Subject: Small servo that survives being held still

Hello,

We make teaching robots: small arms and walkers with eight to sixteen joints. Pupils grab the joints or drive them into the table, and the servos burn out. We need an anti-block micro servo motor that switches its own motor off when it can't move. We expect to buy 200,000 a year. They are spares sold by the bag, so cost matters a lot, though we will pay somewhat more than for the cheapest kind if the gears last.

It must fit our brackets. The body drops into a cut-out of 22.8 x 12.4 mm and is held by two screws at 28 mm centres, which need 2 mm holes. We have 36 mm of length over the fixings, 18 mm of depth below the bracket's face and 16 mm above it to the top of the shaft. Our horns have a 40-tooth spline of 4.9 mm, a floor 1.5 mm thick and an M2 centre screw. The whole servo, with its lead, may weigh 16 g.

Travel is 180 degrees. At 6 V we need 0.177 N m at stall and 600 degrees a second running free, for no more than 4.5 W. In ordinary work it carries 0.6 kg at 10 mm from the shaft. A link can pull sideways with 18 N at the top of the shaft. Play at the horn should stay under 2 degrees.

The host supplies 4.8 to 6 V and sends pulses of 500 to 2500 microseconds, fifty a second, at 3.3 or 5 V. Its header has three 0.64 mm square pins at 2.54 mm pitch, 230 mm away. A tug on the lead must not break a joint inside. If the shaft is blocked, the motor must be off within six seconds.

The robots are used indoors and kept dry.

Regards,
Purchasing, classroom robots

# The design

**What the numbers ask for**

600 degrees a second is 100 rpm. Working load is 0.6 kg x 9.81 x 10 mm = 0.059 N m, a third of stall. Three cases size the parts:

- Stall, 0.177 N m, which pupils will cause every day.
- Stall with the link's 18 N across the top of the shaft.
- A blocked motor. At 0.75 A and 7.5 ohm it makes 0.75² x 7.5 = 4.2 W of heat. In a 1.1 g rotor at about 0.45 J/gK that is 8.5 K a second: some 42 K in five seconds, but 250 K in thirty. So the cut-off has to be timed in seconds.

**One motor, one narrow window for the ratio**

The cut-out allows a body 12 mm wide. With 0.8 mm walls, 10.4 mm remains inside, which takes a flat-sided brushed can of 10 x 8 x 12 mm. At 0.75 A it gives 1.17 mN m, and it runs at about 30,000 rpm with the gears turning.

Torque needs at least 177 / (1.17 x 0.97 x 0.53) = 294:1, taking 0.97 for the limit on stall power and 0.53 as the low estimate for efficiency. Speed allows at most 30,000 / 100 = 300:1. Four stages of 10:42, 11:49, 12:48 and 8:32 give 299:1.

**Folding the train into 22.3 mm**

| Choice | Taken | Rejected, and why |
|---|---|---|
| Stages | four | Three need 6.7:1 each. A 10-tooth pinion then wants a 67-tooth wheel, over 13 mm across at module 0.2, in 10.4 mm of width |
| Gear axes | two, with the gears interleaved, plus the motor | Five axes in a row need 5.2 + 3 x 6 = 23.2 mm between the outer centres, more than the body's length |
| Gear material | metal | At stall the last teeth carry 177 / 4.8 = 37 N. Over 3.5 mm at module 0.3 that is 35 MPa, and at least 2.5 times as much at the root. Acetal yields near 65 MPa |
| Output bearing | bronze bush, 6 mm outside | A 5 x 8 mm ball race reaches 4 mm from the axis and blocks the stop pin's track, which starts at 3.1 mm. It also costs more |
| Angle sensor | on the output shaft itself | A sensor driven by its own gear adds play to the feedback |

The motor stands at one end under a gear deck, with the potentiometer beside it under the output. The board lies across the bottom. The last wheel reaches up into a turret, so it can be 3.5 mm wide without raising the whole case. Opposite profile shifts thicken the small pinions and leave the centre distances at 6 and 5.2 mm.

**Carrying a sideways pull on a short shaft**

The output runs in the bush at the top and, through the sensor shaft pressed into it, in the deck 9.1 mm lower. The link pulls 4.25 mm above the bush's middle, so the bush takes 18 x (9.1 + 4.25) / 9.1 = 26 N. The last mesh pushes with 37 / cos 20° = 39 N and can add another 26 N. Together that is about 53 N on 5 x 1.7 mm, or 6 MPa, where greased bronze bears some 25 at 100 rpm. The deck takes up to 8 + 13 = 21 N, which bends the 1.38 mm sensor shaft with about 350 MPa. Gear B adds under 100, and the hardened shaft yields above 1,000.

A push on the horn goes through a flange on the sensor shaft straight to the deck, past gear B. A pull goes to the bush.

**Keeping the sensor inside its track**

The potentiometer reads 110 degrees each way and the controller uses 90. A steel pin on the output wheel meets a rib in the turret at 95 degrees, to keep a horn turned by hand from running the wiper off its track. At stall torque the pin presses with 177 / 3.6 = 49 N, some 87 MPa on the plastic rib. Whether the rib stands a harder turn must be tested.

**Blocking, board and lead**

The controller reads the wiper. If a large error does not shrink for five seconds, it opens the bridge. Below 60 degrees a second, a tenth of free speed, it holds the bridge to 97%, which keeps a stall under 4.5 W. Neither needs a current sensor. The bridge's MOSFETs are rated 3.6 A against 0.75 A.

The three 1.2 mm cores slide freely through a window in the end wall. Behind it, a tongue on the middle case pinches them to 0.95 mm against a sill in the bottom cover as the case screws tighten. A tug therefore meets the case before the solder.

**How each piece is made at 200,000 a year**

| Piece | Material | Process, and what it asks of the shape |
|---|---|---|
| Top cover, middle case, bottom cover | PA6-GF30 | Injection moulded: 0.5° draft, and a lead window that needs no slide |
| Gears A, B, C | 42CrMo4 | Metal injection moulded, reamed, hardened. A hob can't run out where a pinion stands on its wheel |
| Motor pinion | 42CrMo4 | Metal injection moulded, reamed, left soft for its press fit |
| Output gear | 42CrMo4 | Turned, tapped, broached, wheel hobbed, spline rolled (a hob would cut the journal 0.6 mm below), then hardened; one piece from wheel to spline |
| Output bush | phosphor bronze | Turned, knurled, reamed |
| Sensor shaft | stainless steel 420 | Headed from wire, hardened, ground |
| Control board | FR4 | Etched, placed, reflowed |
| Label | PET | Die cut |

Teeth of module 0.2 don't tolerate moulded centre distances. The deck's bores for sensor shaft, gear pin and motor are therefore reamed in one jig.

Motor, potentiometer, the 1.2 mm gear pin, the 1 mm stop pin, four 1.2 x 20 mm thread-forming screws, the M2 x 6 horn screw and the 260 mm lead with its plug are bought.

**Assembly and service**

1. Press the pinion on the motor, the bush into the top cover and the stop pin into the output gear.
2. Snap the potentiometer into the middle case from below and press the motor in beside it.
3. Stand the sensor shaft and gear pin in the deck. Grease and stack gears A, B and C.
4. Press the output gear onto the shaft at mid travel, with an anvil under the shaft's foot.
5. Lower the top cover. Six tabs on the deck, 1.8 mm tall, guide it before the gear pin meets its seat.
6. Feed the lead through the bottom cover, then solder the lead, motor and potentiometer to the board.
7. Close the case with the four screws, run in, test, and stick on the label.

The same four screws open it. The output gear is a press fit over gear B, so in practice a worn servo is replaced whole.

**Verdict on the brief**

| Target | Result |
|---|---|
| Cut-out 22.8 x 12.4 mm | Met: body 22.3 x 12 mm |
| Screws at 28 mm, 2 mm holes | Met |
| 36 mm long, 18 mm below, 16 mm above | Met: 32.6, 16.2 and 13.8 mm |
| Horn spline and M2 screw | Met: 40 teeth on 4.9 mm, and the screw enters 4.5 mm of a 5.1 mm thread |
| 16 g with lead | Not shown yet: 14 to 15 g by estimate, too close to call. All pieces and the lead have to be summed and weighed before release |
| 180 degrees | Met: stops at 95 each way |
| 0.177 N m at 6 V | To be tested: 1.17 x 299 x 0.53 = 185 mN m at the low estimate, and 185 x 0.97 = 179 with the limit on power below |
| 600 degrees a second | To be tested: 30,000 / 299 gives 601, with no margin |
| 4.5 W | To be tested: with the bridge held to 97% at stall, the motor takes at most 6 x 0.75 x 0.97 = 4.37 W and the controller 6 x 0.005 = 0.03 W, together 4.4 W. A full bridge would take 4.53 W. The 0.75 A is an estimate, still to be measured, and the program that holds the limit is still to be written |
| 0.6 kg at 10 mm | Torque met, at a third of stall; wear to be tested |
| 18 N sideways | Met on bush pressure; tooth contact under this load to be tested |
| Play under 2 degrees | To be tested: estimated at 1.4 when new, and growing as the teeth wear |
| 4.8 to 6 V; 3.3 and 5 V pulses | Circuit provides for both; to be tested with the controller's program, which must also turn 500 to 2500 microseconds into 180 degrees |
| Header at 230 mm | Met: 260 mm lead, 2.54 mm plug |
| Tug on the lead | To be tested |
| Off within six seconds | To be tested: set to five, and the program is still to be written. Each block adds some 42 K to the rotor, so the wait before a new try has to be worked out too |
| 200,000 a year | Processes suit it |
| Low cost | Not costed: the pieces have to be priced, steel gears first, and the price put to the buyer |

**Trade-offs I accept**

- There is no slip clutch. A blow on the horn goes into the teeth. That stays open: if they break in a blow test, the horn needs a clutch.
- There are no seals, which is acceptable only because the robots stay dry.
- There is no brake. The joint holds its angle only while it has power.

I also accept the price of an output gear in hardened steel, like gear C, which costs more than brass. Brass flanks would see an estimated 890 MPa at stall. A line contact bears about 1.67 times the yield stress, so brass, at some 310 MPa, gives way above 520. Pupils will stall the servo daily, so brass would bed in and play would grow. Steel is stiffer and sees some 1,100 MPa, or 1,400 where one pair of teeth bears alone low on the pinion, but it yields above 1,000 MPa and so bears at least 1,670.

Steel doesn't give as brass does, so the press fits are light. On the sensor shaft, 0.01 mm would press with 210,000 x 0.01 / (2 x 1.2) = 875 MPa; the 0.004 mm taken gives 350. The stop pin's seat is only 0.002 mm under 1 mm, and the turret's ceiling keeps the pin in. But an m6 pin is itself 0.002 to 0.008 mm over 1 mm. With 0.004 to 0.010 mm between them it presses with 420 to 1,050 MPa, and at the upper end the steel round the seat may yield or crack. So the seat must open to 1.003 mm, which isn't drawn yet: that leaves at most 0.005 mm, or 525 MPa, and the loosest pins need glue. The grip of both fits, the steel round the pin and the gear's wear must be tested.

design.py (build123d, millimetres) builds the pieces and their assembly, and ends with product, the parts list, where each made piece names the folder of its shop programs. Its other words: bodies: what moves as one, the first standing still; joins: how the copies of a body hold; joints: a tree, each at 0 in the pose drawn; stops: copies that meet at the end of a range; couples: gears, screws, belts and cables; cables: drawn only; order: each copy with the way it comes from, and how far; show: about six seconds of the product at work; beside: lies by the product; yearly: how many are made in a year; spec: the ratings, loads, sizes and flows of such a product; drives: what moves each axis; tools: tool points with their payload.

FILE: design.py
"""Micro servo: metal gears, 180 degrees of travel, stall cut-off."""
from collections import namedtuple
from math import acos, atan, cos, degrees, hypot, pi, radians, sin, tan

from build123d import *


# The case lies along y, with the lead at -y and the motor at +y. Heights count from its base.
case_w, case_l, case_h = 12, 22.3, 23.2
corner_r, edge_r, blend_r = 0.9, 0.3, 0.2
lower_seam, upper_seam, seam_chamfer = 5.3, 16.2, 0.1
draft = 0.5
wall, inner_r = 0.8, 0.6
lip_w, lip_h, lip_play = 0.35, 0.5, 0.1  # stepped lip at the lower seam; the play is also that of the deck in the top cover
tab_w, tab_h, tab_play, tab_y = 1.6, 1.8, 0.02, 7.4  # six tabs on the deck pilot the top cover before it meets the gear pin
lead_in, end_chamfer, edge_break = 0.3, 0.2, 0.1  # on seats and pilots, on axles and their bores, and on thin walls
mould_play = 0.2  # on the size, wherever a moulded face only has to clear

# Top cover
ear_span, ear_t, ear_r = 32.6, 2.3, 0.8
ear_pitch, ear_hole, ear_slot = 28, 2, 1.2
turret_d, turret_top, turret_bore = 11.8, 27.2, 5.3
lobe_d, waist_r, pip_d, pip_h, pip_r = 5.7, 0.4, 2.7, 0.2, 0.15
label_w, label_l, label_t, label_r, label_y, label_play = 9.2, 5.2, 0.1, 0.5, 7.9, 0.1

# Axes
output_y = -case_l / 2 + case_w / 2
centres = 6  # output to gear pin
motor_centres = 5.2  # gear pin to motor
pin_y = output_y + centres
motor_y = pin_y + motor_centres
travel = 180
stop_angle = 95  # each way from mid travel; the potentiometer's track reaches 110

# Case screws
screw_d, screw_l, screw_thread_l, screw_pitch, screw_head_d, screw_head_h = 1.2, 20, 6, 0.4, 2.1, 0.6
screw_inset, screw_clear, screw_pilot, pilot_depth = 1.45, 1.4, 1.05, 6
screw_x, screw_y = case_w / 2 - screw_inset, case_l / 2 - screw_inset
boss_r, post_r = 1.2, 1.6  # screw bosses of the top cover, posts of the middle case
relief_h, relief_r, relief_flare, relief_inset = 0.9, 1.65, 0.5, 1.2  # corner reliefs for the heads
end_wall_w = 2 * (screw_x - post_r) + wall  # the thickened end wall between the posts runs half a wall into each
seat_r = 2.4  # screw seats of the bottom cover

# Gear train, 299:1, greased at assembly. Module, teeth, profile shift, tip diameter, face width, root radius and thinning for backlash
Gear = namedtuple("Gear", "module teeth shift tip face root_round thinning")
motor_pinion = Gear(0.2, 10, 0.4, 2.54, 1.5, 0.06, 0.01)
wheel_a = Gear(0.2, 42, -0.4, 8.64, 0.8, 0.06, 0.02)
pinion_a = Gear(0.2, 11, 0.4, 2.75, 1.55, 0.06, 0.01)
wheel_b = Gear(0.2, 49, -0.4, 10.04, 0.8, 0.05, 0.02)
pinion_b = Gear(0.2, 12, 0.3, 2.92, 1.8, 0.06, 0.01)
wheel_c = Gear(0.2, 48, -0.3, 9.88, 1.2, 0.06, 0.02)
pinion_c = Gear(0.3, 8, 0.45, 3.18, 4, 0.09, 0.02)  # the pinion gives all the backlash, and the output wheel's teeth stay full
output_wheel = Gear(0.3, 32, -0.45, 9.9, 3.5, 0.12, 0)
pressure_angle = 20
gear_boss_d, boss_h, rim_w, web_sink, wheel_gap = 2.6, 0.1, 0.7, 0.2, 0.4
run_play, bore_chamfer = 0.02, 0.05  # of the journals on gear pin and sensor shaft; at the pinion's end of a bore
end_play, top_play = 0.05, 0.15  # at each thrust face of a stack, and over it
pin_d, pin_l, pin_z, pin_play, pin_float = 1.2, 11, 15.4, 0.01, 0.1  # both seats are reamed

# Output: 40-tooth servo spline of 4.9, M2 in its centre
spline_teeth, spline_d, spline_root, spline_land, spline_floor = 40, 4.9, 4.5, 0.1, 0.04
spline_top, spline_l, spline_chamfer = 30, 2.6, 0.3
horn_thread, horn_pitch, horn_mouth = 2, 0.4, 2.4
tap_drill, tap_drill_depth, tap_depth = 1.6, 5.7, 5.1  # the horn screw enters 4.5 under a horn's floor of 1.5
neck_d, hub_top = 4.2, 26.8
collar_d = 5.8
bush_d, bush_bore, bush_tight, bush_top = 6, 5, 0.05, 26.7
hub_play = 0.06  # of the output's journal in the loose bush, whose bore closes when it is pressed in
stop_d, stop_l, stop_h, stop_r, stop_tight = 1, 3, 1, 3.6, 0.002  # the stop pin, and how it stands on the output wheel
stop_rib, stop_cup = 1.5, 0.25  # the rib across the turret, and the two cups in it where the pin lands

# Sensor shaft
sensor_bore, sensor_z = 1.4, 12  # its reamed bores in the deck and in gear B; its foot
flange_d, flange_t = 2.8, 0.5  # the thrust flange, which runs on the deck
tip_d, tip_flat, foot_l = 1.2, 0.35, 3  # the D tips at both ends; the flat is measured from the axis
socket_depth, socket_play, socket_tight = 1.9, 0.01, 0.004  # in the output gear: the round pilot, its play, and the press fit of the D above it

# Motor, potentiometer and board
motor_d, motor_flats, motor_l, motor_cap = 10, 8, 12, 1
inner_play = 0.05  # inside the bought units
motor_boss_d, motor_boss_h, motor_tail_d, motor_tail_h, motor_shaft_d, motor_tight = 4, 0.8, 3, 0.9, 1, 0.015
magnet_bore, armature_d, armature_l, armature_z, armature_hub, slot_w, slot_l, poles = 6.4, 6, 6, 4, 2, 1, 2, 3
tag_pitch, tag_w, tag_t, tail_l = 6.6, 1, 0.2, 1.4
pot_w, pot_nose, pot_h, pot_corner, rotor_d, rotor_t, rotor_hub = 8.6, 3.9, 3, 1.6, 6, 1, 2.6
rotor_mouth, rotor_funnel, rotor_slit, rotor_grip, rotor_grip_l = 1.6, 0.8, 0.3, 0.04, 1  # its sprung socket
hook_w, hook_t, hook_root, hook_slot, barb, barb_h, hook_play, hook_window = 2, 0.4, 0.5, 0.4, 0.35, 0.8, 0.05, 1  # its two snap hooks
peg_d, peg_h, peg_offset = 1, 0.8, 3.2
leg_d, leg_pitch, leg_y, leg_drop, leg_bend = 0.5, 2.5, 0, 2.4, 0.4
board_w, board_l, board_y, board_t, board_corner, board_hole = 9.8, 19.2, 0.4, 0.8, 1.9, 3.4
pad_pitch, pad_y = 1.3, -7.4
core_hole, leg_hole, tag_hole = 0.6, 0.8, 1.2

# Gear deck
deck_z, deck_t, pilot_play = 15.7, 1.1, 0.02  # the motor's pilot bore is reamed
deck_boss_d, thrust_h, cradle_t, cradle_depth, cradle_gap = 3, 0.2, 1, 6, 4
rib_r, rib_depth, rib_bite = 0.6, 3, 0.04  # crush ribs, which take the play from motor and potentiometer
motor_rib_x, pot_rib_ys = 2.7, (-1.8, 3.2)

# Lead, and its JR plug for 0.64 square pins at 2.54
core_d, notch_w, notch_gap = 1.2, 3.9, 1.4  # the lead slides freely through its window at the foot of the end wall
sill_t, jaw_angle, jaw_l, jaw_gap = 0.65, 18, 0.9, 0.95  # behind the wall it is pinched between a sloping sill and the foot of the middle case's tongue
jaw_w, jaw_y = 4.4, wall + lip_play - case_l / 2
sweep_r, sweep_angle, straight_l = 6.5, 50, 18
coil_d, coil_pitch, coil_turns, tail_run = 10.5, 4.6, 6.5, 11
plug_w, plug_t, plug_l, plug_pitch, plug_key = 7.9, 2.6, 14.2, 2.54, 0.5
grip_w, grip_t, grip_l = 8.4, 3, 5
mouth_w, mouth_l, mouth_taper = 1.4, 0.8, 14
window_y, window_l, latch_w, latch_l = 5.6, 4, 1.1, 2.4
cell_w, contact_w, contact_l, contact_t = 1.8, 1.5, 5.6, 0.2
barrel_d, barrel_l = 1.3, 4.8

# Horn screw, supplied loose
horn_screw_l, horn_flange_d, horn_flange_t, horn_head_d, horn_head_h = 6, 5, 0.4, 3.6, 1.6
horn_screw_at = (17, 19)

# Heights that follow from the stack
deck_top = deck_z + deck_t
motor_z = deck_z - motor_l
board_z = motor_z - board_t
seat_z = board_z - mould_play
gear_a_z = deck_top + thrust_h + end_play
gear_c_z = gear_a_z + wheel_a.face + pinion_a.face + end_play
gear_b_z = gear_a_z + wheel_a.face + wheel_gap
flange_z = gear_b_z - end_play - flange_t
output_z = gear_b_z + wheel_b.face + pinion_b.face + 2 * end_play
wheel_top = output_z + boss_h + output_wheel.face
bush_z = wheel_top + boss_h + top_play
track_ceiling = wheel_top + stop_h + boss_h + top_play
motor_pinion_z = deck_top + boss_h
lobe_ceiling = gear_c_z + wheel_c.face + pinion_c.face + top_play
rotor_top = deck_z - 2 * inner_play
sensor_l = spline_top - tap_drill_depth - sensor_z
output_l = spline_top - output_z
bush_l = bush_top - bush_z
bush_knurl_l = bush_top - track_ceiling  # below the knurl the bush is plain, and the stop pin passes it
pin_seats = (pin_z - pin_float, pin_z + pin_l + pin_float)

# A journal's play comes off its shaft; the gear pin is bought to size.
hub_d, sensor_d, gear_bore = bush_bore - hub_play, sensor_bore - run_play, pin_d + run_play

ON_BASE = (Align.CENTER, Align.CENTER, Align.MIN)
HANGING = (Align.CENTER, Align.CENTER, Align.MAX)
slope = tan(radians(draft))
drill_point = tan(radians(90 - 118 / 2))
screw_places = [(sx * screw_x, sy * screw_y) for sy in (-1, 1) for sx in (-1, 1)]
relief_places = [(sx * (case_w / 2 - relief_inset), sy * (case_l / 2 - relief_inset)) for sy in (-1, 1) for sx in (-1, 1)]
core_xs, leg_xs, tag_xs = (-pad_pitch, 0, pad_pitch), (-leg_pitch, 0, leg_pitch), (-tag_pitch / 2, tag_pitch / 2)


def top_face(part):
    return part.faces().filter_by(Plane.XY).sort_by(Axis.Z)[-1]


def polar(radius, angle):
    return radius * cos(angle), radius * sin(angle)


def on_sill(inward, above=0):
    """(y, z) on the lead's sill, so far in from its edge, or so far square above it."""
    return jaw_y + inward, sill_t + inward * tan(radians(jaw_angle)) + above / cos(radians(jaw_angle))


def root_d(gear):
    return gear.module * (gear.teeth - 2.5 + 2 * gear.shift)


def flank(gear, steps=4):
    """(radius, angle from the tooth's middle) along an involute flank, from the base circle or the root's round to the tip."""
    alpha, pitch_r = radians(pressure_angle), gear.module * gear.teeth / 2
    base_r = pitch_r * cos(alpha)
    thickness = gear.module * (pi / 2 + 2 * gear.shift * tan(alpha)) - gear.thinning
    start_r = max(base_r, root_d(gear) / 2 + 1.2 * gear.root_round)
    radii = [start_r + (gear.tip / 2 - start_r) * (k / steps) ** 1.5 for k in range(steps + 1)]
    rolled = [acos(min(base_r / r, 1)) for r in radii]
    return [(r, thickness / 2 / pitch_r + tan(alpha) - alpha - tan(a) + a) for r, a in zip(radii, rolled)]


def tooth_outline(gear):
    """The section of a spur gear, with a tooth on +x."""
    side, root_r, pitch = flank(gear), root_d(gear) / 2, 2 * pi / gear.teeth
    (start_r, foot), (tip_r, land) = side[0], side[-1]
    with BuildSketch(mode=Mode.PRIVATE) as section:
        with BuildLine():
            for mid in (k * pitch for k in range(gear.teeth)):
                for hand in (-1, 1):
                    Spline(*[polar(r, mid + hand * a) for r, a in side])
                    Line(polar(root_r, mid + hand * foot), polar(start_r, mid + hand * foot))
                ThreePointArc(polar(tip_r, mid - land), polar(tip_r, mid), polar(tip_r, mid + land))
                ThreePointArc(polar(root_r, mid + foot), polar(root_r, mid + pitch / 2), polar(root_r, mid + pitch - foot))
        make_face()
        fillet(section.vertices().filter_by(lambda corner: hypot(corner.X, corner.Y) < (root_r + start_r) / 2), gear.root_round)
    return section.sketch


def d_outline(diameter, flat):
    """A round with one flat on +x."""
    with BuildSketch(mode=Mode.PRIVATE) as section:
        Circle(diameter / 2)
        with Locations((flat + diameter / 2, 0)):
            Rectangle(diameter, diameter, mode=Mode.SUBTRACT)
    return section.sketch


def turned(profile):
    """The solid of a half section (radius, z) about z."""
    with BuildPart(mode=Mode.PRIVATE) as solid:
        with BuildSketch(Plane.XZ):
            Polygon(*profile, align=None)
        revolve(axis=Axis.Z)
    return solid.part


def corner_bosses(radius):
    """The top cover's four screw bosses, each run out into its corner."""
    with BuildSketch(mode=Mode.PRIVATE) as bosses:
        with GridLocations(2 * (screw_x + wall), 2 * (screw_y + wall), 2, 2):
            RectangleRounded(2 * (wall + radius), 2 * (wall + radius), radius)
    return bosses.sketch


def foot_blend(upright, z, flat):
    """The hollow blend where upright rises from the level z, as far as the flat (width, length, corner radius) reaches."""
    with BuildPart(mode=Mode.PRIVATE) as blend:
        with Locations((0, 0, z)):
            Box(ear_span, 2 * ear_span, blend_r, align=HANGING)
        add(upright)
        level = blend.faces().filter_by(Plane.XY).filter_by_position(Axis.Z, z - 0.01, z + 0.01)[0]
        fillet(level.inner_wires()[0].edges(), blend_r)
        with BuildSketch(Plane.XY.offset(z - blend_r / 2)):
            RectangleRounded(*flat)
        extrude(amount=2 * blend_r, mode=Mode.INTERSECT)
    return blend.part


def make_top_cover():
    """Gear cover with ears, turret and lobe. Origin: the middle of the upper seam."""
    deck, top, ceiling = case_h - upper_seam, turret_top - upper_seam, lobe_ceiling - upper_seam
    roof, rise = deck - wall - label_t, turret_top - case_h + 2 * edge_r
    with BuildPart() as ears:
        with BuildSketch():
            RectangleRounded(case_w, ear_span, ear_r)
        extrude(amount=ear_t, taper=draft)
        fillet(top_face(ears).edges(), blend_r)
    with BuildPart() as turret:
        for y, d in ((output_y, turret_d), (pin_y, lobe_d)):
            with Locations((0, y, top)):
                Cone(d / 2, d / 2 - rise * slope, rise, align=HANGING)
        uprights = turret.edges().filter_by(lambda edge: edge.bounding_box().size.Z > rise / 2)
        fillet(uprights.filter_by_position(Axis.Y, output_y + edge_r, pin_y - edge_r), waist_r)
        fillet(top_face(turret).edges(), blend_r)
        with Locations((0, pin_y, top)):
            Cylinder(pip_d / 2, pip_h, align=ON_BASE)
        fillet(top_face(turret).edges(), pip_r)
    with BuildPart() as room:
        with BuildSketch():
            Rectangle(case_w - 2 * wall, case_l - 2 * wall)
        extrude(amount=roof, taper=draft)
        fillet(top_face(room).edges(), blend_r)
        with BuildSketch(Plane.XY.offset(roof)):
            add(corner_bosses(boss_r + roof * slope))
        extrude(amount=-roof, taper=draft, mode=Mode.SUBTRACT)
        for y, r, z in ((output_y, turret_d / 2 - wall, top - wall), (pin_y, lobe_d / 2 - wall, ceiling)):
            with Locations((0, y, roof - 2 * blend_r)):  # from under the roof's blend, which would stand in the wheel's way
                Cone(r, r - (z - roof) * slope, z - roof + 2 * blend_r, align=ON_BASE)
        with BuildSketch(Plane.XY.offset(track_ceiling - upper_seam)):  # boss of the bush
            with Locations((0, output_y)):
                Circle(bush_d / 2 + wall)
        extrude(amount=top, mode=Mode.SUBTRACT)
        stop_x, stop_y = polar(stop_r, radians(stop_angle - 90))
        with BuildSketch(Plane.XY.offset(ceiling)):  # behind the stop rib it comes lower, and is tied to the pin's boss
            with Locations((0, output_y)):
                Circle(bush_d / 2 + wall)
            with Locations((0, output_y + stop_y + stop_d / 2 - stop_cup)):
                Rectangle(case_w, case_l, align=(Align.CENTER, Align.MAX), mode=Mode.SUBTRACT)
                Rectangle(case_w, stop_rib, align=(Align.CENTER, Align.MIN))
            with Locations((0, pin_y)):
                Circle(lobe_d / 2 - wall / 2)
        extrude(amount=top, mode=Mode.SUBTRACT)
        with Locations(*[(side * stop_x, output_y + stop_y, ceiling) for side in (-1, 1)]):  # cups for the stop pin
            Cylinder(stop_d / 2, track_ceiling - lobe_ceiling, align=ON_BASE)
    with BuildPart() as cover:
        with BuildSketch():
            RectangleRounded(case_w, case_l, corner_r)
        extrude(amount=deck, taper=draft)
        fillet(top_face(cover).edges(), edge_r)
        add(foot_blend(cover.part, ear_t, (case_w - 2 * edge_r, ear_span - 2 * ear_r, ear_r)))
        add(ears.part)
        add(turret.part)
        add(foot_blend(turret.part, deck, (case_w - 2 * (edge_r + deck * slope), case_l - 2 * (edge_r + deck * slope), corner_r)))
        add(room.part, mode=Mode.SUBTRACT)
        with BuildSketch(Plane.XY.offset(deck)):  # recess for the label
            with Locations((0, label_y)):
                RectangleRounded(label_w + 2 * label_play, label_l + 2 * label_play, label_r + label_play)
        extrude(amount=-label_t, mode=Mode.SUBTRACT)
        with BuildSketch():  # slotted holes of the ears
            for side in (-1, 1):
                with Locations((0, side * ear_pitch / 2)):
                    Circle(ear_hole / 2)
                with Locations((0, side * ear_span / 2)):
                    Rectangle(ear_slot, ear_span - ear_pitch)
        extrude(amount=ear_t, mode=Mode.SUBTRACT)
        bore_r, shoulder = (bush_d - bush_tight) / 2, bush_top - upper_seam
        with Locations((0, output_y)):  # seat of the bush, and the spline's way out
            add(turned([(0, ceiling), (bore_r + edge_break, ceiling), (bore_r, ceiling + lead_in), (bore_r, shoulder),
                        (turret_bore / 2, shoulder), (turret_bore / 2, top), (0, top)]), mode=Mode.SUBTRACT)
        with Locations((0, pin_y, ceiling)):
            add(reamed_seat(pin_seats[1] - lobe_ceiling), mode=Mode.SUBTRACT)
        with Locations(*screw_places):
            add(blind_hole(screw_pilot, pilot_depth, end_chamfer), mode=Mode.SUBTRACT)
    return cover.part


def blind_hole(diameter, depth, c=lead_in):
    """A flat-ended hole along +z, with a lead-in at its mouth."""
    r = diameter / 2
    return turned([(0, 0), (r + c, 0), (r, c), (r, depth), (0, depth)])


def reamed_seat(depth):
    """The gear pin's seat along +z, with a lead-in and the drill's point."""
    r = (pin_d + pin_play) / 2
    return turned([(0, 0), (r + lead_in, 0), (r, lead_in), (r, depth), (0, depth + r * drill_point)])


def through_bore(diameter, length, lower, upper):
    """A bore along z with a lead-in at each mouth."""
    r = diameter / 2
    return turned([(0, 0), (r + lower, 0), (r, lower), (r, length - upper), (r + upper, length), (0, length)])


def pilot_tab():
    """A tab that stands on the upper seam, with its face toward the top cover's wall at y = 0"""
    with BuildPart(mode=Mode.PRIVATE) as tab:
        with BuildSketch(Plane.YZ):
            Polygon((-wall, 0), (0, 0), ((2 * lead_in - tab_h) * slope, tab_h - 2 * lead_in), (-lead_in, tab_h), (-wall, tab_h), align=None)
        extrude(amount=tab_w / 2, both=True)
    return tab.part


def tongue():
    """The upper jaw of the lead's grip, which hangs from the middle case behind the bottom cover's end wall"""
    root = lip_h + lip_play
    y, z = on_sill(0, jaw_gap)
    foot = Plane((0, y, z - lower_seam), x_dir=(1, 0, 0), z_dir=(0, *polar(1, radians(90 + jaw_angle))))
    with BuildPart(mode=Mode.PRIVATE) as jaw:
        with BuildSketch(Plane.XY.offset(root)):
            with Locations((0, jaw_y + jaw_l / 2)):
                Rectangle(jaw_w, jaw_l)
        extrude(amount=-root - lower_seam, taper=draft)
        split(bisect_by=foot)
        sole = jaw.faces().sort_by(Axis.Z)[0].edges().sort_by(Axis.Y)
        fillet([sole[0], sole[-1]], blend_r)
    return jaw.part


def make_middle_case():
    """Motor and sensor housing under the gear deck. Origin: the middle of the lower seam."""
    height, under, top = upper_seam - lower_seam, deck_z - lower_seam, deck_top - lower_seam
    under_deck = Plane.XY.offset(under)
    rebate, post_l, flat_y = lip_h + lip_play, under - 2 * lip_h, (motor_flats + mould_play) / 2
    with BuildPart() as room:
        with BuildSketch():
            RectangleRounded(case_w - 2 * wall, case_l - 2 * wall, inner_r)
        extrude(amount=under, taper=draft)
        fillet(top_face(room).edges(), blend_r)
        with Locations(*[(x, y, under) for x, y in screw_places[:2]]):  # screw posts beside the potentiometer
            Cone(post_r - post_l * slope, post_r, post_l, align=HANGING, mode=Mode.SUBTRACT)
        with BuildSketch(under_deck):  # between them the end wall is thickened to carry the tongue
            with Locations((0, jaw_y + jaw_l + (under - rebate) * slope)):
                Rectangle(end_wall_w, jaw_l + wall, align=(Align.CENTER, Align.MAX))
        extrude(amount=rebate - under, taper=draft, mode=Mode.SUBTRACT)
        with BuildSketch(under_deck):  # cradle of the motor's inner flat
            with Locations(*[(side * (case_w + cradle_gap) / 4, motor_y - flat_y - cradle_t / 2) for side in (-1, 1)]):
                Rectangle((case_w - cradle_gap) / 2, cradle_t)
        extrude(amount=-cradle_depth, taper=draft, mode=Mode.SUBTRACT)
        stand_off = rib_r - rib_bite
        with Locations(*[(sx * motor_rib_x, motor_y + sy * (motor_flats / 2 + stand_off), under) for sx in (-1, 1) for sy in (-1, 1)],
                       *[(sx * (pot_w / 2 + stand_off), output_y + y, under) for sx in (-1, 1) for y in pot_rib_ys]):  # crush ribs, with a nose to lead in
            add(turned([(0, 0), (0, -rib_depth), (rib_r - edge_r, -rib_depth), (rib_r, rib_r - rib_depth), (rib_r, 0)]), mode=Mode.SUBTRACT)
        with BuildSketch(under_deck):  # boss under the gear pin
            with Locations((0, pin_y)):
                Circle(deck_boss_d / 2)
            with Locations((0, motor_y)):
                Rectangle(motor_d, 2 * flat_y, mode=Mode.SUBTRACT)
        extrude(amount=pin_seats[0] - deck_t - deck_z, mode=Mode.SUBTRACT)
    with BuildPart() as case:
        with BuildSketch():
            RectangleRounded(case_w, case_l, corner_r)
        extrude(amount=height, taper=draft)
        with BuildSketch(Plane.XY.offset(height)):  # the deck stands up into the top cover
            Rectangle(case_w - 2 * (wall + lip_play), case_l - 2 * (wall + lip_play))
            add(corner_bosses(boss_r + lip_play), mode=Mode.SUBTRACT)
        extrude(amount=top - height)
        chamfer(top_face(case).edges(), end_chamfer)
        tab_x, tab_end = case_w / 2 - wall - tab_play, case_l / 2 - wall - tab_play
        with Locations(*[Location((sx * tab_x, sy * tab_y, height), (0, 0, -90 * sx)) for sx in (-1, 1) for sy in (-1, 1)],
                       *[Location((0, sy * tab_end, height), (0, 0, 90 - 90 * sy)) for sy in (-1, 1)]):
            add(pilot_tab())
        add(room.part, mode=Mode.SUBTRACT)
        with BuildSketch():  # rebate for the bottom cover's lip
            RectangleRounded(case_w - 2 * (wall - lip_w - lip_play), case_l - 2 * (wall - lip_w - lip_play), inner_r + lip_play)
        extrude(amount=rebate, mode=Mode.SUBTRACT)
        chamfer(case.faces().sort_by(Axis.Z)[0].inner_wires()[0].edges(), edge_break)
        add(tongue())
        for y, z in ((pin_y, gear_a_z), (output_y, flange_z)):  # thrust bosses of gear A and of the sensor shaft
            with Locations((0, y, top)):
                Cylinder(deck_boss_d / 2, z - end_play - deck_top, align=ON_BASE)
        with Locations(Location((0, pin_y, gear_a_z - end_play - lower_seam), (180, 0, 0))):
            add(reamed_seat(gear_a_z - end_play - pin_seats[0]), mode=Mode.SUBTRACT)
        with Locations((0, output_y, under)):  # lower bearing of the output
            add(through_bore(sensor_bore, flange_z - end_play - deck_z, edge_break, lead_in), mode=Mode.SUBTRACT)
        with Locations((0, motor_y, under)):  # pilot of the motor
            add(through_bore(motor_boss_d + pilot_play, deck_t, edge_break, edge_break), mode=Mode.SUBTRACT)
        with Locations(*[(side * peg_offset, output_y + peg_offset, under) for side in (-1, 1)]):
            add(blind_hole(peg_d + mould_play, deck_t, end_chamfer), mode=Mode.SUBTRACT)
        with Locations(*[(side * (pot_w / 2 + hook_play - hook_window / 2), output_y, under) for side in (-1, 1)]):  # windows for the potentiometer's hooks
            Box(hook_window, hook_w + mould_play, deck_t, align=ON_BASE, mode=Mode.SUBTRACT)
        with Locations(*screw_places):
            Cone(screw_clear / 2 + height * slope, screw_clear / 2, height, align=ON_BASE, mode=Mode.SUBTRACT)
    return case.part


def make_bottom_cover():
    """Tray that shuts the board in and presses the lead against the tongue. Origin: the middle of the base."""
    seam = Plane.XY.offset(lower_seam)
    with BuildPart() as room:
        with BuildSketch(seam.offset(lip_h)):
            RectangleRounded(case_w - 2 * wall, case_l - 2 * wall, inner_r)
        extrude(amount=wall - lower_seam - lip_h, taper=draft)
        fillet(room.faces().sort_by(Axis.Z)[0].edges(), edge_r)
        with Locations(*relief_places):  # screw seats, just under the board's corners
            Cylinder(seat_r, seat_z, align=ON_BASE, mode=Mode.SUBTRACT)
        ramp_y, ramp_z = on_sill(jaw_l)
        with Locations((0, ramp_y)):  # the floor is raised for the sill
            Box(case_w, jaw_l + wall, ramp_z, align=(Align.CENTER, Align.MAX, Align.MIN), mode=Mode.SUBTRACT)
    with BuildPart() as cover:
        with BuildSketch(seam):
            RectangleRounded(case_w, case_l, corner_r)
        extrude(amount=-lower_seam, taper=draft)
        chamfer(top_face(cover).edges(), seam_chamfer)
        with Locations(*relief_places):  # reliefs for the screw heads
            Cone(relief_r + relief_flare, relief_r, relief_h, align=ON_BASE, mode=Mode.SUBTRACT)
        fillet(cover.faces().sort_by(Axis.Z)[0].edges(), edge_r)
        with BuildSketch(seam):  # lip
            RectangleRounded(case_w - 2 * (wall - lip_w), case_l - 2 * (wall - lip_w), inner_r)
        extrude(amount=lip_h)
        chamfer(top_face(cover).edges(), edge_break)
        add(room.part, mode=Mode.SUBTRACT)
        with Locations(*screw_places):
            Cylinder(screw_clear / 2, lower_seam + lip_h, align=ON_BASE, mode=Mode.SUBTRACT)
        with BuildSketch(Plane.YZ):  # the lead's window, between the end wall's lower edge and the sill
            Polygon((-case_l / 2, 0), (jaw_y, 0), (jaw_y, sill_t - edge_break), on_sill(edge_break), on_sill(2 * jaw_l),
                    on_sill(2 * jaw_l, notch_gap), on_sill(-case_l / 2 - jaw_y, notch_gap), align=None)
        extrude(amount=notch_w / 2, both=True, mode=Mode.SUBTRACT)
    return cover.part


def make_label():
    with BuildPart() as label:
        with BuildSketch():
            RectangleRounded(label_w, label_l, label_r)
        extrude(amount=label_t)
    return label.part


def compound_gear(wheel, pinion, bore):
    """A wheel under its pinion, flat below, with a sunk web inside the rim"""
    with BuildPart() as gear:
        extrude(tooth_outline(wheel), amount=wheel.face)
        with BuildSketch(Plane.XY.offset(wheel.face)):
            Circle(root_d(wheel) / 2 - rim_w)
            Circle(pinion.tip / 2 + rim_w / 2, mode=Mode.SUBTRACT)
        extrude(amount=-web_sink, mode=Mode.SUBTRACT)
        with BuildSketch(Plane.XY.offset(wheel.face)):
            add(tooth_outline(pinion))
        extrude(amount=pinion.face)
        add(through_bore(bore, wheel.face + pinion.face, end_chamfer, bore_chamfer), mode=Mode.SUBTRACT)
    return gear.part


def make_gear_a():
    return compound_gear(wheel_a, pinion_a, gear_bore)


def make_gear_b():
    return compound_gear(wheel_b, pinion_b, sensor_bore)


def make_gear_c():
    return compound_gear(wheel_c, pinion_c, gear_bore)


def make_motor_pinion():
    """Pressed on the motor's shaft"""
    with BuildPart() as pinion:
        extrude(tooth_outline(motor_pinion), amount=motor_pinion.face)
        add(through_bore(motor_shaft_d - motor_tight, motor_pinion.face, edge_break, bore_chamfer), mode=Mode.SUBTRACT)
    return pinion.part


def spline_outline():
    """Corners of the 40-tooth serration, with a tooth on +x."""
    pitch = 2 * pi / spline_teeth
    land, floor = spline_land / spline_d, spline_floor / spline_root
    return [polar(r / 2, k * pitch + a) for k in range(spline_teeth)
            for r, a in ((spline_root, floor - pitch / 2), (spline_d, -land), (spline_d, land), (spline_root, pitch / 2 - floor))]


def output_profile():
    """The outside of the output gear's blank, (radius, z) from its foot to its top."""
    wheel, collar, hub, neck, tip = output_wheel.tip / 2, collar_d / 2, hub_d / 2, neck_d / 2, spline_d / 2
    rim, shoulder, foot = wheel_top - output_z, hub_top - output_z, output_l - spline_l
    return [(gear_boss_d / 2, 0), (gear_boss_d / 2, boss_h), (wheel - edge_break, boss_h), (wheel, boss_h + edge_break), (wheel, rim), (collar, rim), (collar, rim + boss_h),
            (hub, rim + boss_h), (hub, shoulder - edge_break), (hub - edge_break, shoulder), (neck, shoulder), (neck, foot), (tip, foot),
            (tip, output_l - spline_chamfer), (tip - spline_chamfer, output_l)]


def make_output_gear():
    """Last wheel, journal and spline in one, with M2 for the horn, a socket for the sensor shaft and a seat for the stop pin."""
    drill_r, floor = tap_drill / 2, output_l - tap_drill_depth
    socket_r, seat, seat_depth = (sensor_d + socket_play) / 2, (stop_d - stop_tight) / 2, stop_l - stop_h
    with BuildPart() as gear:
        add(turned([(0, 0), *output_profile(), (0, output_l)]))
        with BuildSketch(Plane.XY.offset(boss_h)):
            Circle(output_wheel.tip)
            add(tooth_outline(output_wheel), mode=Mode.SUBTRACT)
        extrude(amount=output_wheel.face, mode=Mode.SUBTRACT)
        with BuildSketch(Plane.XY.offset(output_l)):
            Circle(spline_d)
            Polygon(*spline_outline(), align=None, mode=Mode.SUBTRACT)
        extrude(amount=-spline_l, mode=Mode.SUBTRACT)
        add(turned([(0, floor - drill_r * drill_point), (drill_r, floor), (drill_r, output_l - tap_depth), (horn_thread / 2, output_l - tap_depth),
                    (horn_thread / 2, output_l - (horn_mouth - horn_thread) / 2), (horn_mouth / 2, output_l), (0, output_l)]), mode=Mode.SUBTRACT)
        add(turned([(0, 0), (socket_r + end_chamfer, 0), (socket_r, end_chamfer), (socket_r, socket_depth),
                    (0, socket_depth + socket_r * drill_point)]), mode=Mode.SUBTRACT)  # its cone leads the D in and seats the shaft's shoulder
        extrude(d_outline(tip_d - socket_tight, tip_flat - socket_tight / 2), amount=floor, mode=Mode.SUBTRACT)
        with Locations((0, -stop_r, wheel_top - output_z)):  # behind a tooth that never meshes
            add(turned([(0, 0), (seat, 0), (seat, -seat_depth), (0, -seat_depth - seat * drill_point)]), mode=Mode.SUBTRACT)
    return gear.part


def make_output_bush():
    """Journal bearing of the output, which also takes a pull on it; knurled at its upper end and pressed into the turret"""
    with BuildPart() as bush:
        r = bush_d / 2
        add(turned([(0, 0), (r, 0), (r, bush_l - lead_in), (r - edge_break, bush_l), (0, bush_l)]))
        add(through_bore(bush_bore, bush_l, edge_break, edge_break), mode=Mode.SUBTRACT)
    return bush.part


def sensor_profile():
    """The outside of the sensor shaft, (radius, z) from its foot to its top."""
    r, tip, flange, c = sensor_d / 2, tip_d / 2, flange_d / 2, end_chamfer
    under, shoulder = flange_z - sensor_z, output_z + socket_depth - sensor_z
    return [(tip - c, 0), (tip, c), (tip, foot_l), (r, foot_l + lead_in), (r, under), (flange, under), (flange, under + flange_t), (r, under + flange_t),
            (r, shoulder), (tip, shoulder + (r - tip) * drill_point), (tip, sensor_l - c), (tip - c, sensor_l)]


sensor_flats = ((0, foot_l), (output_z + socket_depth - sensor_z, sensor_l))


def make_sensor_shaft():
    """Lower journal of the output and axle of gear B. Its flange takes a push on the output to the deck, past gear B.

    Its D tips lie in one plane: the upper is pressed into the output gear, the lower turns the potentiometer"""
    with BuildPart() as shaft:
        add(turned([(0, 0), *sensor_profile(), (0, sensor_l)]))
        for start, end in sensor_flats:
            with Locations((tip_flat, 0, start)):
                Box(sensor_d, sensor_d, end - start, align=(Align.MIN, Align.CENTER, Align.MIN), mode=Mode.SUBTRACT)
    return shaft.part


def make_board():
    """Bare control board, with cut corners for the screws and a hole for the motor's tail"""
    with BuildPart() as board:
        with BuildSketch() as outline:
            with Locations((0, board_y)):
                Rectangle(board_w, board_l)
            chamfer(outline.vertices(), board_corner)
            for places, d in (([(0, motor_y)], board_hole), ([(x, motor_y) for x in tag_xs], tag_hole),
                              ([(x, leg_y) for x in leg_xs], leg_hole), ([(x, pad_y) for x in core_xs], core_hole)):
                with Locations(*places):
                    Circle(d / 2, mode=Mode.SUBTRACT)
        extrude(amount=board_t)
    return board.part


# Bought parts

def make_motor():
    """Flat-sided can with bearing boss, brush cap and two tags. Origin: the middle of the cap's back"""
    with BuildPart() as motor:
        with BuildSketch():
            Circle(motor_d / 2)
            Rectangle(motor_d, motor_flats, mode=Mode.INTERSECT)
        extrude(amount=motor_l)
        fillet(top_face(motor).edges(), 2 * blend_r)
        with Locations((0, 0, motor_l)):
            Cylinder(motor_boss_d / 2, motor_boss_h, align=ON_BASE)
        chamfer(top_face(motor).edges(), end_chamfer)
        Cylinder(motor_tail_d / 2, motor_tail_h, align=HANGING)
        with Locations(*[(x, 0) for x in tag_xs]):
            Box(tag_t, tag_w, tail_l, align=HANGING)
        with Locations((0, 0, motor_cap)):
            Cylinder(magnet_bore / 2, motor_l - 2 * motor_cap, align=ON_BASE, mode=Mode.SUBTRACT)
        Cylinder((motor_shaft_d + inner_play) / 2, motor_l + motor_boss_h, align=ON_BASE, mode=Mode.SUBTRACT)
    return motor.part


def make_motor_rotor():
    """Shaft and three-pole armature"""
    length = motor_pinion_z + motor_pinion.face - motor_z
    with BuildPart() as rotor:
        with Locations((0, 0, inner_play)):
            Cylinder(motor_shaft_d / 2, length - inner_play, align=ON_BASE)
        chamfer(top_face(rotor).edges(), edge_break)
        with Locations((0, 0, motor_cap + 2 * inner_play)):
            Cylinder(armature_hub / 2, motor_l - 2 * motor_cap - 4 * inner_play, align=ON_BASE)
        with BuildSketch(Plane.XY.offset(armature_z)):
            Circle(armature_d / 2)
            with PolarLocations(armature_d / 2, poles):
                Rectangle(slot_l, slot_w, mode=Mode.SUBTRACT)
        extrude(amount=armature_l)
    return rotor.part


def make_potentiometer():
    """Housing with two pegs, two snap hooks and three legs. Origin: the middle of its top face"""
    reach, foot = leg_y - output_y, motor_z - tail_l - deck_z
    flank_x, root = pot_w / 2, hook_root - pot_h
    with BuildPart() as pot:
        with BuildSketch() as outline:
            with Locations((0, -pot_nose)):
                Rectangle(pot_w, pot_nose + pot_w / 2, align=(Align.CENTER, Align.MIN))
            chamfer(outline.vertices().group_by(Axis.Y)[0], pot_corner)
        extrude(amount=-pot_h)
        with Locations(*[(side * peg_offset, peg_offset) for side in (-1, 1)]):
            Cylinder(peg_d / 2, peg_h, align=ON_BASE)
        chamfer(pot.edges().group_by(Axis.Z)[-1], end_chamfer)
        for side in (-1, 1):
            with Locations((side * flank_x, 0, root)):
                Box(2 * (hook_t + hook_slot), hook_w + 2 * hook_slot, pot_h, align=ON_BASE, mode=Mode.SUBTRACT)
            with BuildSketch(Plane.XZ):
                Polygon(*[(side * (flank_x + x), z) for x, z in ((-hook_t, root), (0, root), (0, deck_t), (barb, deck_t), (barb, deck_t + edge_break),
                                                                 (-edge_break, deck_t + barb_h), (-hook_t, deck_t + barb_h))], align=None)
            extrude(amount=hook_w / 2, both=True)
        Cylinder(rotor_d / 2 + inner_play, rotor_t + 3 * inner_play, align=HANGING, mode=Mode.SUBTRACT)
        Cylinder((rotor_hub + inner_play) / 2, pot_h, align=HANGING, mode=Mode.SUBTRACT)
        for x in leg_xs:
            with BuildLine() as path:
                FilletPolyline((x, pot_w / 2 - leg_d, -leg_drop), (x, reach, -leg_drop), (x, reach, foot), radius=leg_bend)
            with BuildSketch(Plane.XZ.offset(leg_d - pot_w / 2)):
                with Locations((x, -leg_drop)):
                    Circle(leg_d / 2)
            sweep(path=path.line)
    return pot.part


def make_potentiometer_rotor():
    """Wiper carrier, whose slit hub grips a D shaft under a funnel. Origin: the middle of its top face"""
    length = pot_h - 2 * inner_play
    with BuildPart() as rotor:
        Cylinder(rotor_d / 2, rotor_t, align=HANGING)
        Cylinder(rotor_hub / 2, length, align=HANGING)
        extrude(d_outline(tip_d - rotor_grip, tip_flat - rotor_grip / 2), amount=-length, mode=Mode.SUBTRACT)
        throat = rotor_grip_l - length
        add(turned([(0, 0), (rotor_mouth / 2, 0), (rotor_mouth / 2, throat + rotor_funnel), (tip_flat - rotor_grip, throat), (0, throat)]), mode=Mode.SUBTRACT)
        with Locations((0, 0, -rotor_t)):
            Box(rotor_slit, rotor_d, length, align=HANGING, mode=Mode.SUBTRACT)
    return rotor.part


def ground_pin(diameter, length, ends):
    with BuildPart() as pin:
        Cylinder(diameter / 2, length, align=ON_BASE)
        chamfer(pin.edges().filter_by(GeomType.CIRCLE), ends)
    return pin.part


def make_gear_pin():
    """Axle of gears A and C"""
    return ground_pin(pin_d, pin_l, end_chamfer)


def make_stop_pin():
    """Stands on the output wheel and meets the turret's rib just beyond each end of the travel"""
    return ground_pin(stop_d, stop_l, edge_break)


def cross_head_screw(d, length, head_d, head_h, flange=None):
    """Origin under the head, shank toward -z."""
    with BuildPart() as screw:
        Cylinder(d / 2, length, align=HANGING)
        chamfer(screw.edges().filter_by(GeomType.CIRCLE).sort_by(Axis.Z)[0], d / 6)
        Cylinder(head_d / 2, head_h, align=ON_BASE)
        fillet(top_face(screw).edges(), head_h / 2)
        if flange:
            Cylinder(flange[0] / 2, flange[1], align=ON_BASE)
        for turn in (0, 90):
            with BuildSketch(Plane.XZ.rotated((0, 0, turn))):
                Polygon((-head_d / 3, head_h), (-head_d / 10, head_h / 4), (head_d / 10, head_h / 4), (head_d / 3, head_h), align=None)
            extrude(amount=d / 8, both=True, mode=Mode.SUBTRACT)
    return screw.part


def make_case_screw():
    return cross_head_screw(screw_d, screw_l, screw_head_d, screw_head_h)


def make_horn_screw():
    return cross_head_screw(horn_thread, horn_screw_l, horn_head_d, horn_head_h, (horn_flange_d, horn_flange_t))


def make_plug():
    """JR housing, mouths toward +y, keyed by two chamfers, latches underneath. Origin: under the middle of its back."""
    from_back = (Align.CENTER, Align.MIN, Align.MIN)
    with BuildPart() as plug:
        Box(plug_w, plug_l, plug_t, align=from_back)
        chamfer(plug.edges().filter_by(Axis.Y).group_by(Axis.Z)[-1], plug_key)
        Box(grip_w, grip_l, grip_t, align=from_back)
        for x in (-plug_pitch, 0, plug_pitch):
            with Locations((x, 0, (plug_t - cell_w) / 2)):
                Box(cell_w, plug_l - mouth_l, cell_w, align=from_back, mode=Mode.SUBTRACT)
            with BuildSketch(Plane.XZ.offset(-plug_l)):
                with Locations((x, plug_t / 2)):
                    Rectangle(mouth_w, mouth_w)
            extrude(amount=mouth_l, taper=mouth_taper, mode=Mode.SUBTRACT)
            with BuildSketch():
                with Locations((x, window_y)):
                    Rectangle(cell_w, window_l, align=from_back[:2])
                    Rectangle(latch_w, latch_l, align=from_back[:2], mode=Mode.SUBTRACT)
            extrude(amount=plug_t / 2, mode=Mode.SUBTRACT)
    return plug.part


def make_contact():
    """Crimp socket along +z. Origin: the end of its barrel."""
    with BuildPart() as contact:
        Cylinder(barrel_d / 2, barrel_l, align=ON_BASE)
        with Locations((0, 0, barrel_l)):
            Box(cell_w, cell_w, contact_l, align=ON_BASE)
        with Locations((0, 0, barrel_l + contact_t)):
            Box(contact_w, contact_w, contact_l, align=ON_BASE, mode=Mode.SUBTRACT)
    return contact.part


# The lead comes down from its pads on one arc, passes the jaws, leaves along -y, swings toward +x, rolls up in a coil, and comes down to its plug.
lead_way = Vector(sin(radians(sweep_angle)), -cos(radians(sweep_angle)), 0)
lead_side = Vector(cos(radians(sweep_angle)), sin(radians(sweep_angle)), 0)
up = Vector(0, 0, 1)
sweep_centre = Vector(sweep_r, -case_l / 2, core_d / 2)
coil_start = sweep_centre - lead_side * sweep_r + lead_way * straight_l
plug_back = coil_start - lead_side * (coil_pitch * coil_turns) - lead_way * tail_run - up * (core_d / 2)
plug_place = Location(plug_back, (0, 0, sweep_angle))
contact_y = plug_l - mouth_l - contact_l - barrel_l


def core_path(n):
    """Points and directions of core n (-1 ground, 0 supply, 1 signal), from its pad to its contact."""
    shift, r = lead_side * (n * core_d), coil_d / 2
    inner, outer, jaw = on_sill(jaw_l, jaw_gap / 2), on_sill(-case_l / 2 - jaw_y, jaw_gap / 2), radians(jaw_angle)
    climb = 2 * atan((board_z - inner[1]) / (pad_y - inner[0])) - jaw
    path = [(Vector(n * pitch, *at), Vector(0, -cos(a), -sin(a))) for pitch, at, a in ((pad_pitch, (pad_y, board_z), climb), (core_d, inner, jaw), (core_d, outer, jaw))]
    swing_r = sweep_r - n * core_d
    landing = (outer[1] - core_d / 2) / tan(jaw / 2) / swing_r  # how far it has swung when it lies level
    path.append((sweep_centre - Vector(*polar(swing_r, landing)), Vector(sin(landing), -cos(landing))))
    path.append((sweep_centre - lead_side * sweep_r + shift, lead_way))
    for quarter in range(round(4 * coil_turns) + 1):
        a = quarter * pi / 2
        advance = coil_pitch / (2 * pi) if 0 < quarter < 4 * coil_turns else 0
        path.append((coil_start + shift + lead_way * (r * sin(a)) + up * (r - r * cos(a)) - lead_side * (coil_pitch * quarter / 4),
                     lead_way * (r * cos(a)) + up * (r * sin(a)) - lead_side * advance))
    in_plug = plug_back + lead_side * (n * plug_pitch) + up * (plug_t / 2)
    path += [(in_plug, -lead_way), (in_plug - lead_way * contact_y, -lead_way)]
    return [["case", [round(v, 2) for v in p], [round(v, 3) for v in way.normalized()]] for p, way in path]


def meshing(gear, toward, mate, mate_turn):
    """The turn at which a gear's teeth stand in the gaps of its mate, which lies in the direction toward."""
    return toward + 180 / gear.teeth + (toward + 180 - mate_turn) * mate.teeth / gear.teeth

output_turn = 0
gear_c_turn = meshing(pinion_c, -90, output_wheel, output_turn)
gear_b_turn = meshing(pinion_b, 90, wheel_c, gear_c_turn)
gear_a_turn = meshing(pinion_a, -90, wheel_b, gear_b_turn)
motor_turn = meshing(motor_pinion, -90, wheel_a, gear_a_turn)
horn_screw_lean = degrees((horn_flange_d - horn_thread) / 2 / horn_screw_l)

if __name__ == "__main__":
    case_screw, contact = make_case_screw(), make_contact()
    assembly = Compound(children=[
        Location((0, 0, lower_seam)) * make_middle_case(),  # Middle case-1
        Location((0, 0, upper_seam)) * make_top_cover(),  # Top cover-1
        Location((0, 0, 0)) * make_bottom_cover(),  # Bottom cover-1
        Location((0, label_y, case_h - label_t)) * make_label(),  # Label-1
        *[Location((x, y, relief_h), (180, 0, 0)) * case_screw for x, y in screw_places],  # Case screw
        Location((0, 0, board_z)) * make_board(),  # Control board-1
        Location((0, motor_y, motor_z)) * make_motor(),  # Motor-1
        Location((0, motor_y, motor_z)) * make_motor_rotor(),  # Motor rotor-1
        Location((0, motor_y, motor_pinion_z), (0, 0, motor_turn)) * make_motor_pinion(),  # Motor pinion-1
        Location((0, output_y, deck_z)) * make_potentiometer(),  # Potentiometer-1
        Location((0, output_y, rotor_top)) * make_potentiometer_rotor(),  # Potentiometer rotor-1
        Location((0, output_y, sensor_z)) * make_sensor_shaft(),  # Sensor shaft-1
        Location((0, pin_y, pin_z)) * make_gear_pin(),  # Gear pin-1
        Location((0, pin_y, gear_a_z), (0, 0, gear_a_turn)) * make_gear_a(),  # Gear A-1
        Location((0, output_y, gear_b_z), (0, 0, gear_b_turn)) * make_gear_b(),  # Gear B-1
        Location((0, pin_y, gear_c_z), (0, 0, gear_c_turn)) * make_gear_c(),  # Gear C-1
        Location((0, output_y, output_z), (0, 0, output_turn)) * make_output_gear(),  # Output gear-1
        Location((0, output_y - stop_r, wheel_top + stop_h - stop_l)) * make_stop_pin(),  # Stop pin-1
        Location((0, output_y, bush_z)) * make_output_bush(),  # Output bush-1
        plug_place * make_plug(),  # Plug-1
        *[plug_place * Location((n * plug_pitch, contact_y, plug_t / 2), (-90, 0, 0)) * contact for n in (-1, 0, 1)],  # Plug contact
        Location((*horn_screw_at, horn_flange_d / 2 * cos(radians(horn_screw_lean))), (0, 90 - horn_screw_lean, 0)) * make_horn_screw(),  # Horn screw-1
    ])

motor_name = "brushed DC motor 10 x 8 x 12, shaft 1, 6 V, 32000 rpm, 0.8 A and 1.25 mN m at stall"
pot_name = "servo potentiometer 5k linear, carbon track of 220 degrees, snap-in, sprung D socket 1.2, supplied at mid track"
lead_name = "supply and signal lead 3 x 28 AWG, 260 long, with 3-pin JR connector 2.54, 6 V DC 1.4 A"
case_finish, gear_steel = "#26262a plastic", "alloy steel 42CrMo4"
supply_volts, stall_amps = 6, 0.75  # the motor's 7.5 ohm, with bridge and lead
stall_duty = 0.97  # the controller's limit on the bridge at stall
stall_torque, output_speed = 0.177, 600  # N m and degrees a second at 6 V

product = {
    "name": "Anti-blocking micro servo",
    "yearly": 200000,
    "pieces": {
        "Top cover": {"folder": "top_cover", "material": "PA6-GF30", "finish": case_finish},
        "Middle case": {"folder": "middle_case", "material": "PA6-GF30", "finish": case_finish},
        "Bottom cover": {"folder": "bottom_cover", "material": "PA6-GF30", "finish": case_finish},
        "Label": {"folder": "label", "material": "PET", "finish": "#343338 plastic"},
        "Output gear": {"folder": "output_gear", "material": gear_steel, "finish": "steel"},
        "Output bush": {"folder": "output_bush", "material": "phosphor bronze", "finish": "bronze"},
        "Gear A": {"folder": "gear_a", "material": gear_steel, "finish": "steel"},
        "Gear B": {"folder": "gear_b", "material": gear_steel, "finish": "steel"},
        "Gear C": {"folder": "gear_c", "material": gear_steel, "finish": "steel"},
        "Motor pinion": {"folder": "motor_pinion", "material": gear_steel, "finish": "steel"},
        "Sensor shaft": {"folder": "sensor_shaft", "material": "stainless steel 420", "finish": "stainless steel"},
        "Control board": {"folder": "control_board", "material": "FR4", "finish": "green plastic"},
        "Motor": {"bought": motor_name, "material": "steel", "finish": "zinc steel", "grams": 2.4},
        "Motor rotor": {"bought": motor_name, "material": "steel", "finish": "steel", "grams": 1.1},
        "Potentiometer": {"bought": pot_name, "material": "PBT-GF30", "finish": "#4db82e plastic", "grams": 0.4},
        "Potentiometer rotor": {"bought": pot_name, "material": "acetal (POM)", "finish": "white plastic", "grams": 0.06},
        "Gear pin": {"bought": "hardened and ground pin 1.2 h6 x 11", "material": "bearing steel 100Cr6", "finish": "steel", "grams": 0.1},
        "Stop pin": {"bought": "hardened and ground pin 1 m6 x 3", "material": "bearing steel 100Cr6", "finish": "steel", "grams": 0.02},
        "Case screw": {"bought": "thread-forming screw for plastics 1.2 x 20, cross pan head", "material": "steel", "finish": "nickel", "grams": 0.18,
                       "threads": [{"male": True, "d": screw_d, "pitch": -screw_pitch, "from": [0, 0, screw_thread_l - screw_l], "to": [0, 0, -screw_l]}]},
        "Horn screw": {"bought": "washer-head screw M2 x 6, cross recess", "material": "steel", "finish": "nickel", "grams": 0.25},
        "Plug": {"bought": lead_name, "material": "PA6", "finish": "black plastic", "grams": 0.3},
        "Plug contact": {"bought": lead_name, "material": "brass C260", "finish": "gold", "grams": 0.06},
    },
    "bodies": {
        "case": ["Middle case-1"],
        "output": ["Output gear-1", "Stop pin-1", "Sensor shaft-1", "Potentiometer rotor-1"],
        "gear C": ["Gear C-1"],
        "gear B": ["Gear B-1"],
        "gear A": ["Gear A-1"],
        "rotor": ["Motor rotor-1", "Motor pinion-1"],
    },
    "joins": [
        ["Sensor shaft-1", "Output gear-1", "press"],
        ["Stop pin-1", "Output gear-1", "press"],  # m6 in a reamed blind seat, and captive under the turret's ceiling
        ["Sensor shaft-1", "Potentiometer rotor-1", "press"],  # a spring grip: the slit hub holds the flat without backlash, and lets the output float along it
        ["Motor pinion-1", "Motor rotor-1", "press"],
        ["Output bush-1", "Top cover-1", "press"],  # knurled, against a shoulder
        ["Potentiometer-1", "Middle case-1", "snap"],  # hooked over the deck; crush ribs take its side play
        # The motor stands between crush ribs, and the board and the bottom cover's seats shut it in from below.
        ["Motor-1", "Control board-1", "solder"],
        ["Potentiometer-1", "Control board-1", "solder"],
        ["Label-1", "Top cover-1", "glue"],
    ],
    "joints": [
        {"name": "output", "type": "hinge", "on": "case", "moves": "output", "at": [0, output_y, bush_z], "axis": [0, 0, 1], "range": [-stop_angle, stop_angle]},  # the controller keeps to the travel, 5 short of each stop
        {"name": "gear C", "type": "hinge", "on": "case", "moves": "gear C", "at": [0, pin_y, gear_c_z], "axis": [0, 0, 1]},
        {"name": "gear B", "type": "hinge", "on": "case", "moves": "gear B", "at": [0, output_y, gear_b_z], "axis": [0, 0, 1]},  # it runs on the sensor shaft, which turns with the output
        {"name": "gear A", "type": "hinge", "on": "case", "moves": "gear A", "at": [0, pin_y, gear_a_z], "axis": [0, 0, 1]},
        {"name": "rotor", "type": "hinge", "on": "case", "moves": "rotor", "at": [0, motor_y, deck_z], "axis": [0, 0, 1]},
    ],
    "stops": [{"joint": "output", "at": side * stop_angle, "between": ["Stop pin-1", "Top cover-1"]} for side in (-1, 1)],
    "couples": [
        {"follows": "gear C", "drive": "output", "ratio": -output_wheel.teeth / pinion_c.teeth, "between": ["Gear C-1", "Output gear-1"]},
        {"follows": "gear B", "drive": "gear C", "ratio": -wheel_c.teeth / pinion_b.teeth, "between": ["Gear B-1", "Gear C-1"]},
        {"follows": "gear A", "drive": "gear B", "ratio": -wheel_b.teeth / pinion_a.teeth, "between": ["Gear A-1", "Gear B-1"]},
        {"follows": "rotor", "drive": "gear A", "ratio": -wheel_a.teeth / motor_pinion.teeth, "between": ["Motor pinion-1", "Gear A-1"]},
    ],
    # It runs at 30000 rpm with the train, which is 100 rpm at the output. The working torque is taken as a third of the peak.
    "drives": [{"joint": "output", "by": ["Motor-1", "Motor rotor-1"], "rated": round(stall_torque / 3, 3), "peak": stall_torque, "speed": output_speed, "brake": False}],
    "tools": [{"on": "Output gear-1", "at": [0, output_y, spline_top], "payload_kg": 0.6}],  # the load hangs on a horn at 10 mm; none is fitted, so the point lies on the axis
    # Supply: 4.8 to 6 V from the host, 0.1 A running and 0.75 A at stall, by the lead (28 AWG, 3 A contacts) to J1: brown ground, red supply, yellow pulse.
    # +3V3: from the regulator U2 (16 V in at most), 5 mA, for the controller U1 and the potentiometer. Pulses of 3.3 and of 5 V are read, and an open input is pulled low.
    # Motor: its two tags are soldered into M1, on the bridge Q1 to Q4 (30 V, 3.6 A); in each half the two gates are driven apart, and U1 gives the dead time.
    # Potentiometer: its three legs are soldered into RV1, the wiper to U1's converter, filtered and pulled down.
    # There is no brake and no stop button: the host cuts the supply, and U1's program (not part of this design) holds the bridge to 97% at stall and opens it after 5 s of blockage.
    # The case screws draw the bottom cover's sill toward the tongue, which squeezes the lead by a fifth and takes a pull before the solder does.
    "cables": [{"d": core_d, "finish": finish, "through": core_path(n)} for n, finish in ((-1, "#6e4034 plastic"), (0, "#d8282c plastic"), (1, "#f0a020 plastic"))],
    "beside": ["Horn screw-1"],
    "order": [
        {"group": "motor", "steps": [{"put": ["Motor-1", "Motor rotor-1"]}, {"put": ["Motor pinion-1"], "from": [0, 0, 1], "travel": 5}]},
        {"group": "cover", "steps": [{"put": ["Top cover-1"]}, {"put": ["Output bush-1"], "from": [0, 0, -1], "travel": 14}]},
        {"group": "output", "steps": [{"put": ["Output gear-1"]}, {"put": ["Stop pin-1"], "from": [0, 0, 1], "travel": 10}]},
        {"put": ["Middle case-1"]},
        # Potentiometer and motor are each pressed home by their backs, through the open case.
        {"put": ["Potentiometer-1", "Potentiometer rotor-1"], "from": [0, 0, -1], "travel": 18},
        {"put": ["@motor"], "from": [0, 0, -1], "travel": 18},
        # Both axles stand before the gears. The shaft goes in with its flat toward +x, as the potentiometer comes; its upper flat then shows the wiper's angle.
        {"put": ["Sensor shaft-1"], "from": [0, 0, 1], "travel": 8},
        {"put": ["Gear pin-1"], "from": [0, 0, 1], "travel": 5},
        {"put": ["Gear A-1"], "from": [0, 0, 1], "travel": 12},
        {"put": ["Gear B-1"], "from": [0, 0, 1], "travel": 12},
        {"put": ["Gear C-1"], "from": [0, 0, 1], "travel": 12},
        # The output gear slides on, stop pin toward the lead, and is pressed the last millimetre with an anvil under the shaft's foot.
        {"put": ["@output"], "from": [0, 0, 1], "travel": 8},
        {"put": ["@cover"], "from": [0, 0, 1], "travel": 16},
        # The lead's bare ends are fed through the bottom cover's window and soldered to the board, and the board to tags and legs from below.
        # The cover then slides up the lead, which the tongue only meets in the last quarter millimetre.
        {"put": ["Plug-1", "Plug contact-1", "Plug contact-2", "Plug contact-3"], "from": [0, 0, -1], "travel": 35},
        {"put": ["Control board-1"], "from": [0, 0, -1], "travel": 5},
        {"put": ["Bottom cover-1"], "from": [0, 0, -1], "travel": 8},
        {"put": [f"Case screw-{k}" for k in range(1, 5)], "from": [0, 0, -1], "travel": 24},
        {"put": ["Label-1"], "from": [0, 0, 1], "travel": 10},
        {"put": ["Horn screw-1"], "from": [0, 0, 1], "travel": 35},
    ],
    "show": [
        {"move": {"output": travel / 2}, "seconds": 1.2},
        {"move": {"output": -travel / 2}, "seconds": 2.2},
        {"move": {"output": travel / 4}, "seconds": 1.6},
        {"move": {"output": 0}, "seconds": 1},
    ],
    "spec": {
        "grams": 14, "size": [None, None, spline_top], "volts": supply_volts, "watts": round(supply_volts * stall_amps * stall_duty, 1),
        "mates": [["Top cover-1", f"holes {ear_pitch}"], ["Output gear-1", f"M{horn_thread}"]],
        "loads": [{"joint": "output", "newton_metres": stall_torque},
                  {"on": "Output gear-1", "newtons": 18, "way": [1, 0, 0], "at": [0, output_y, spline_top]}],  # the pull of a link on a 10 mm horn at stall
    },
}
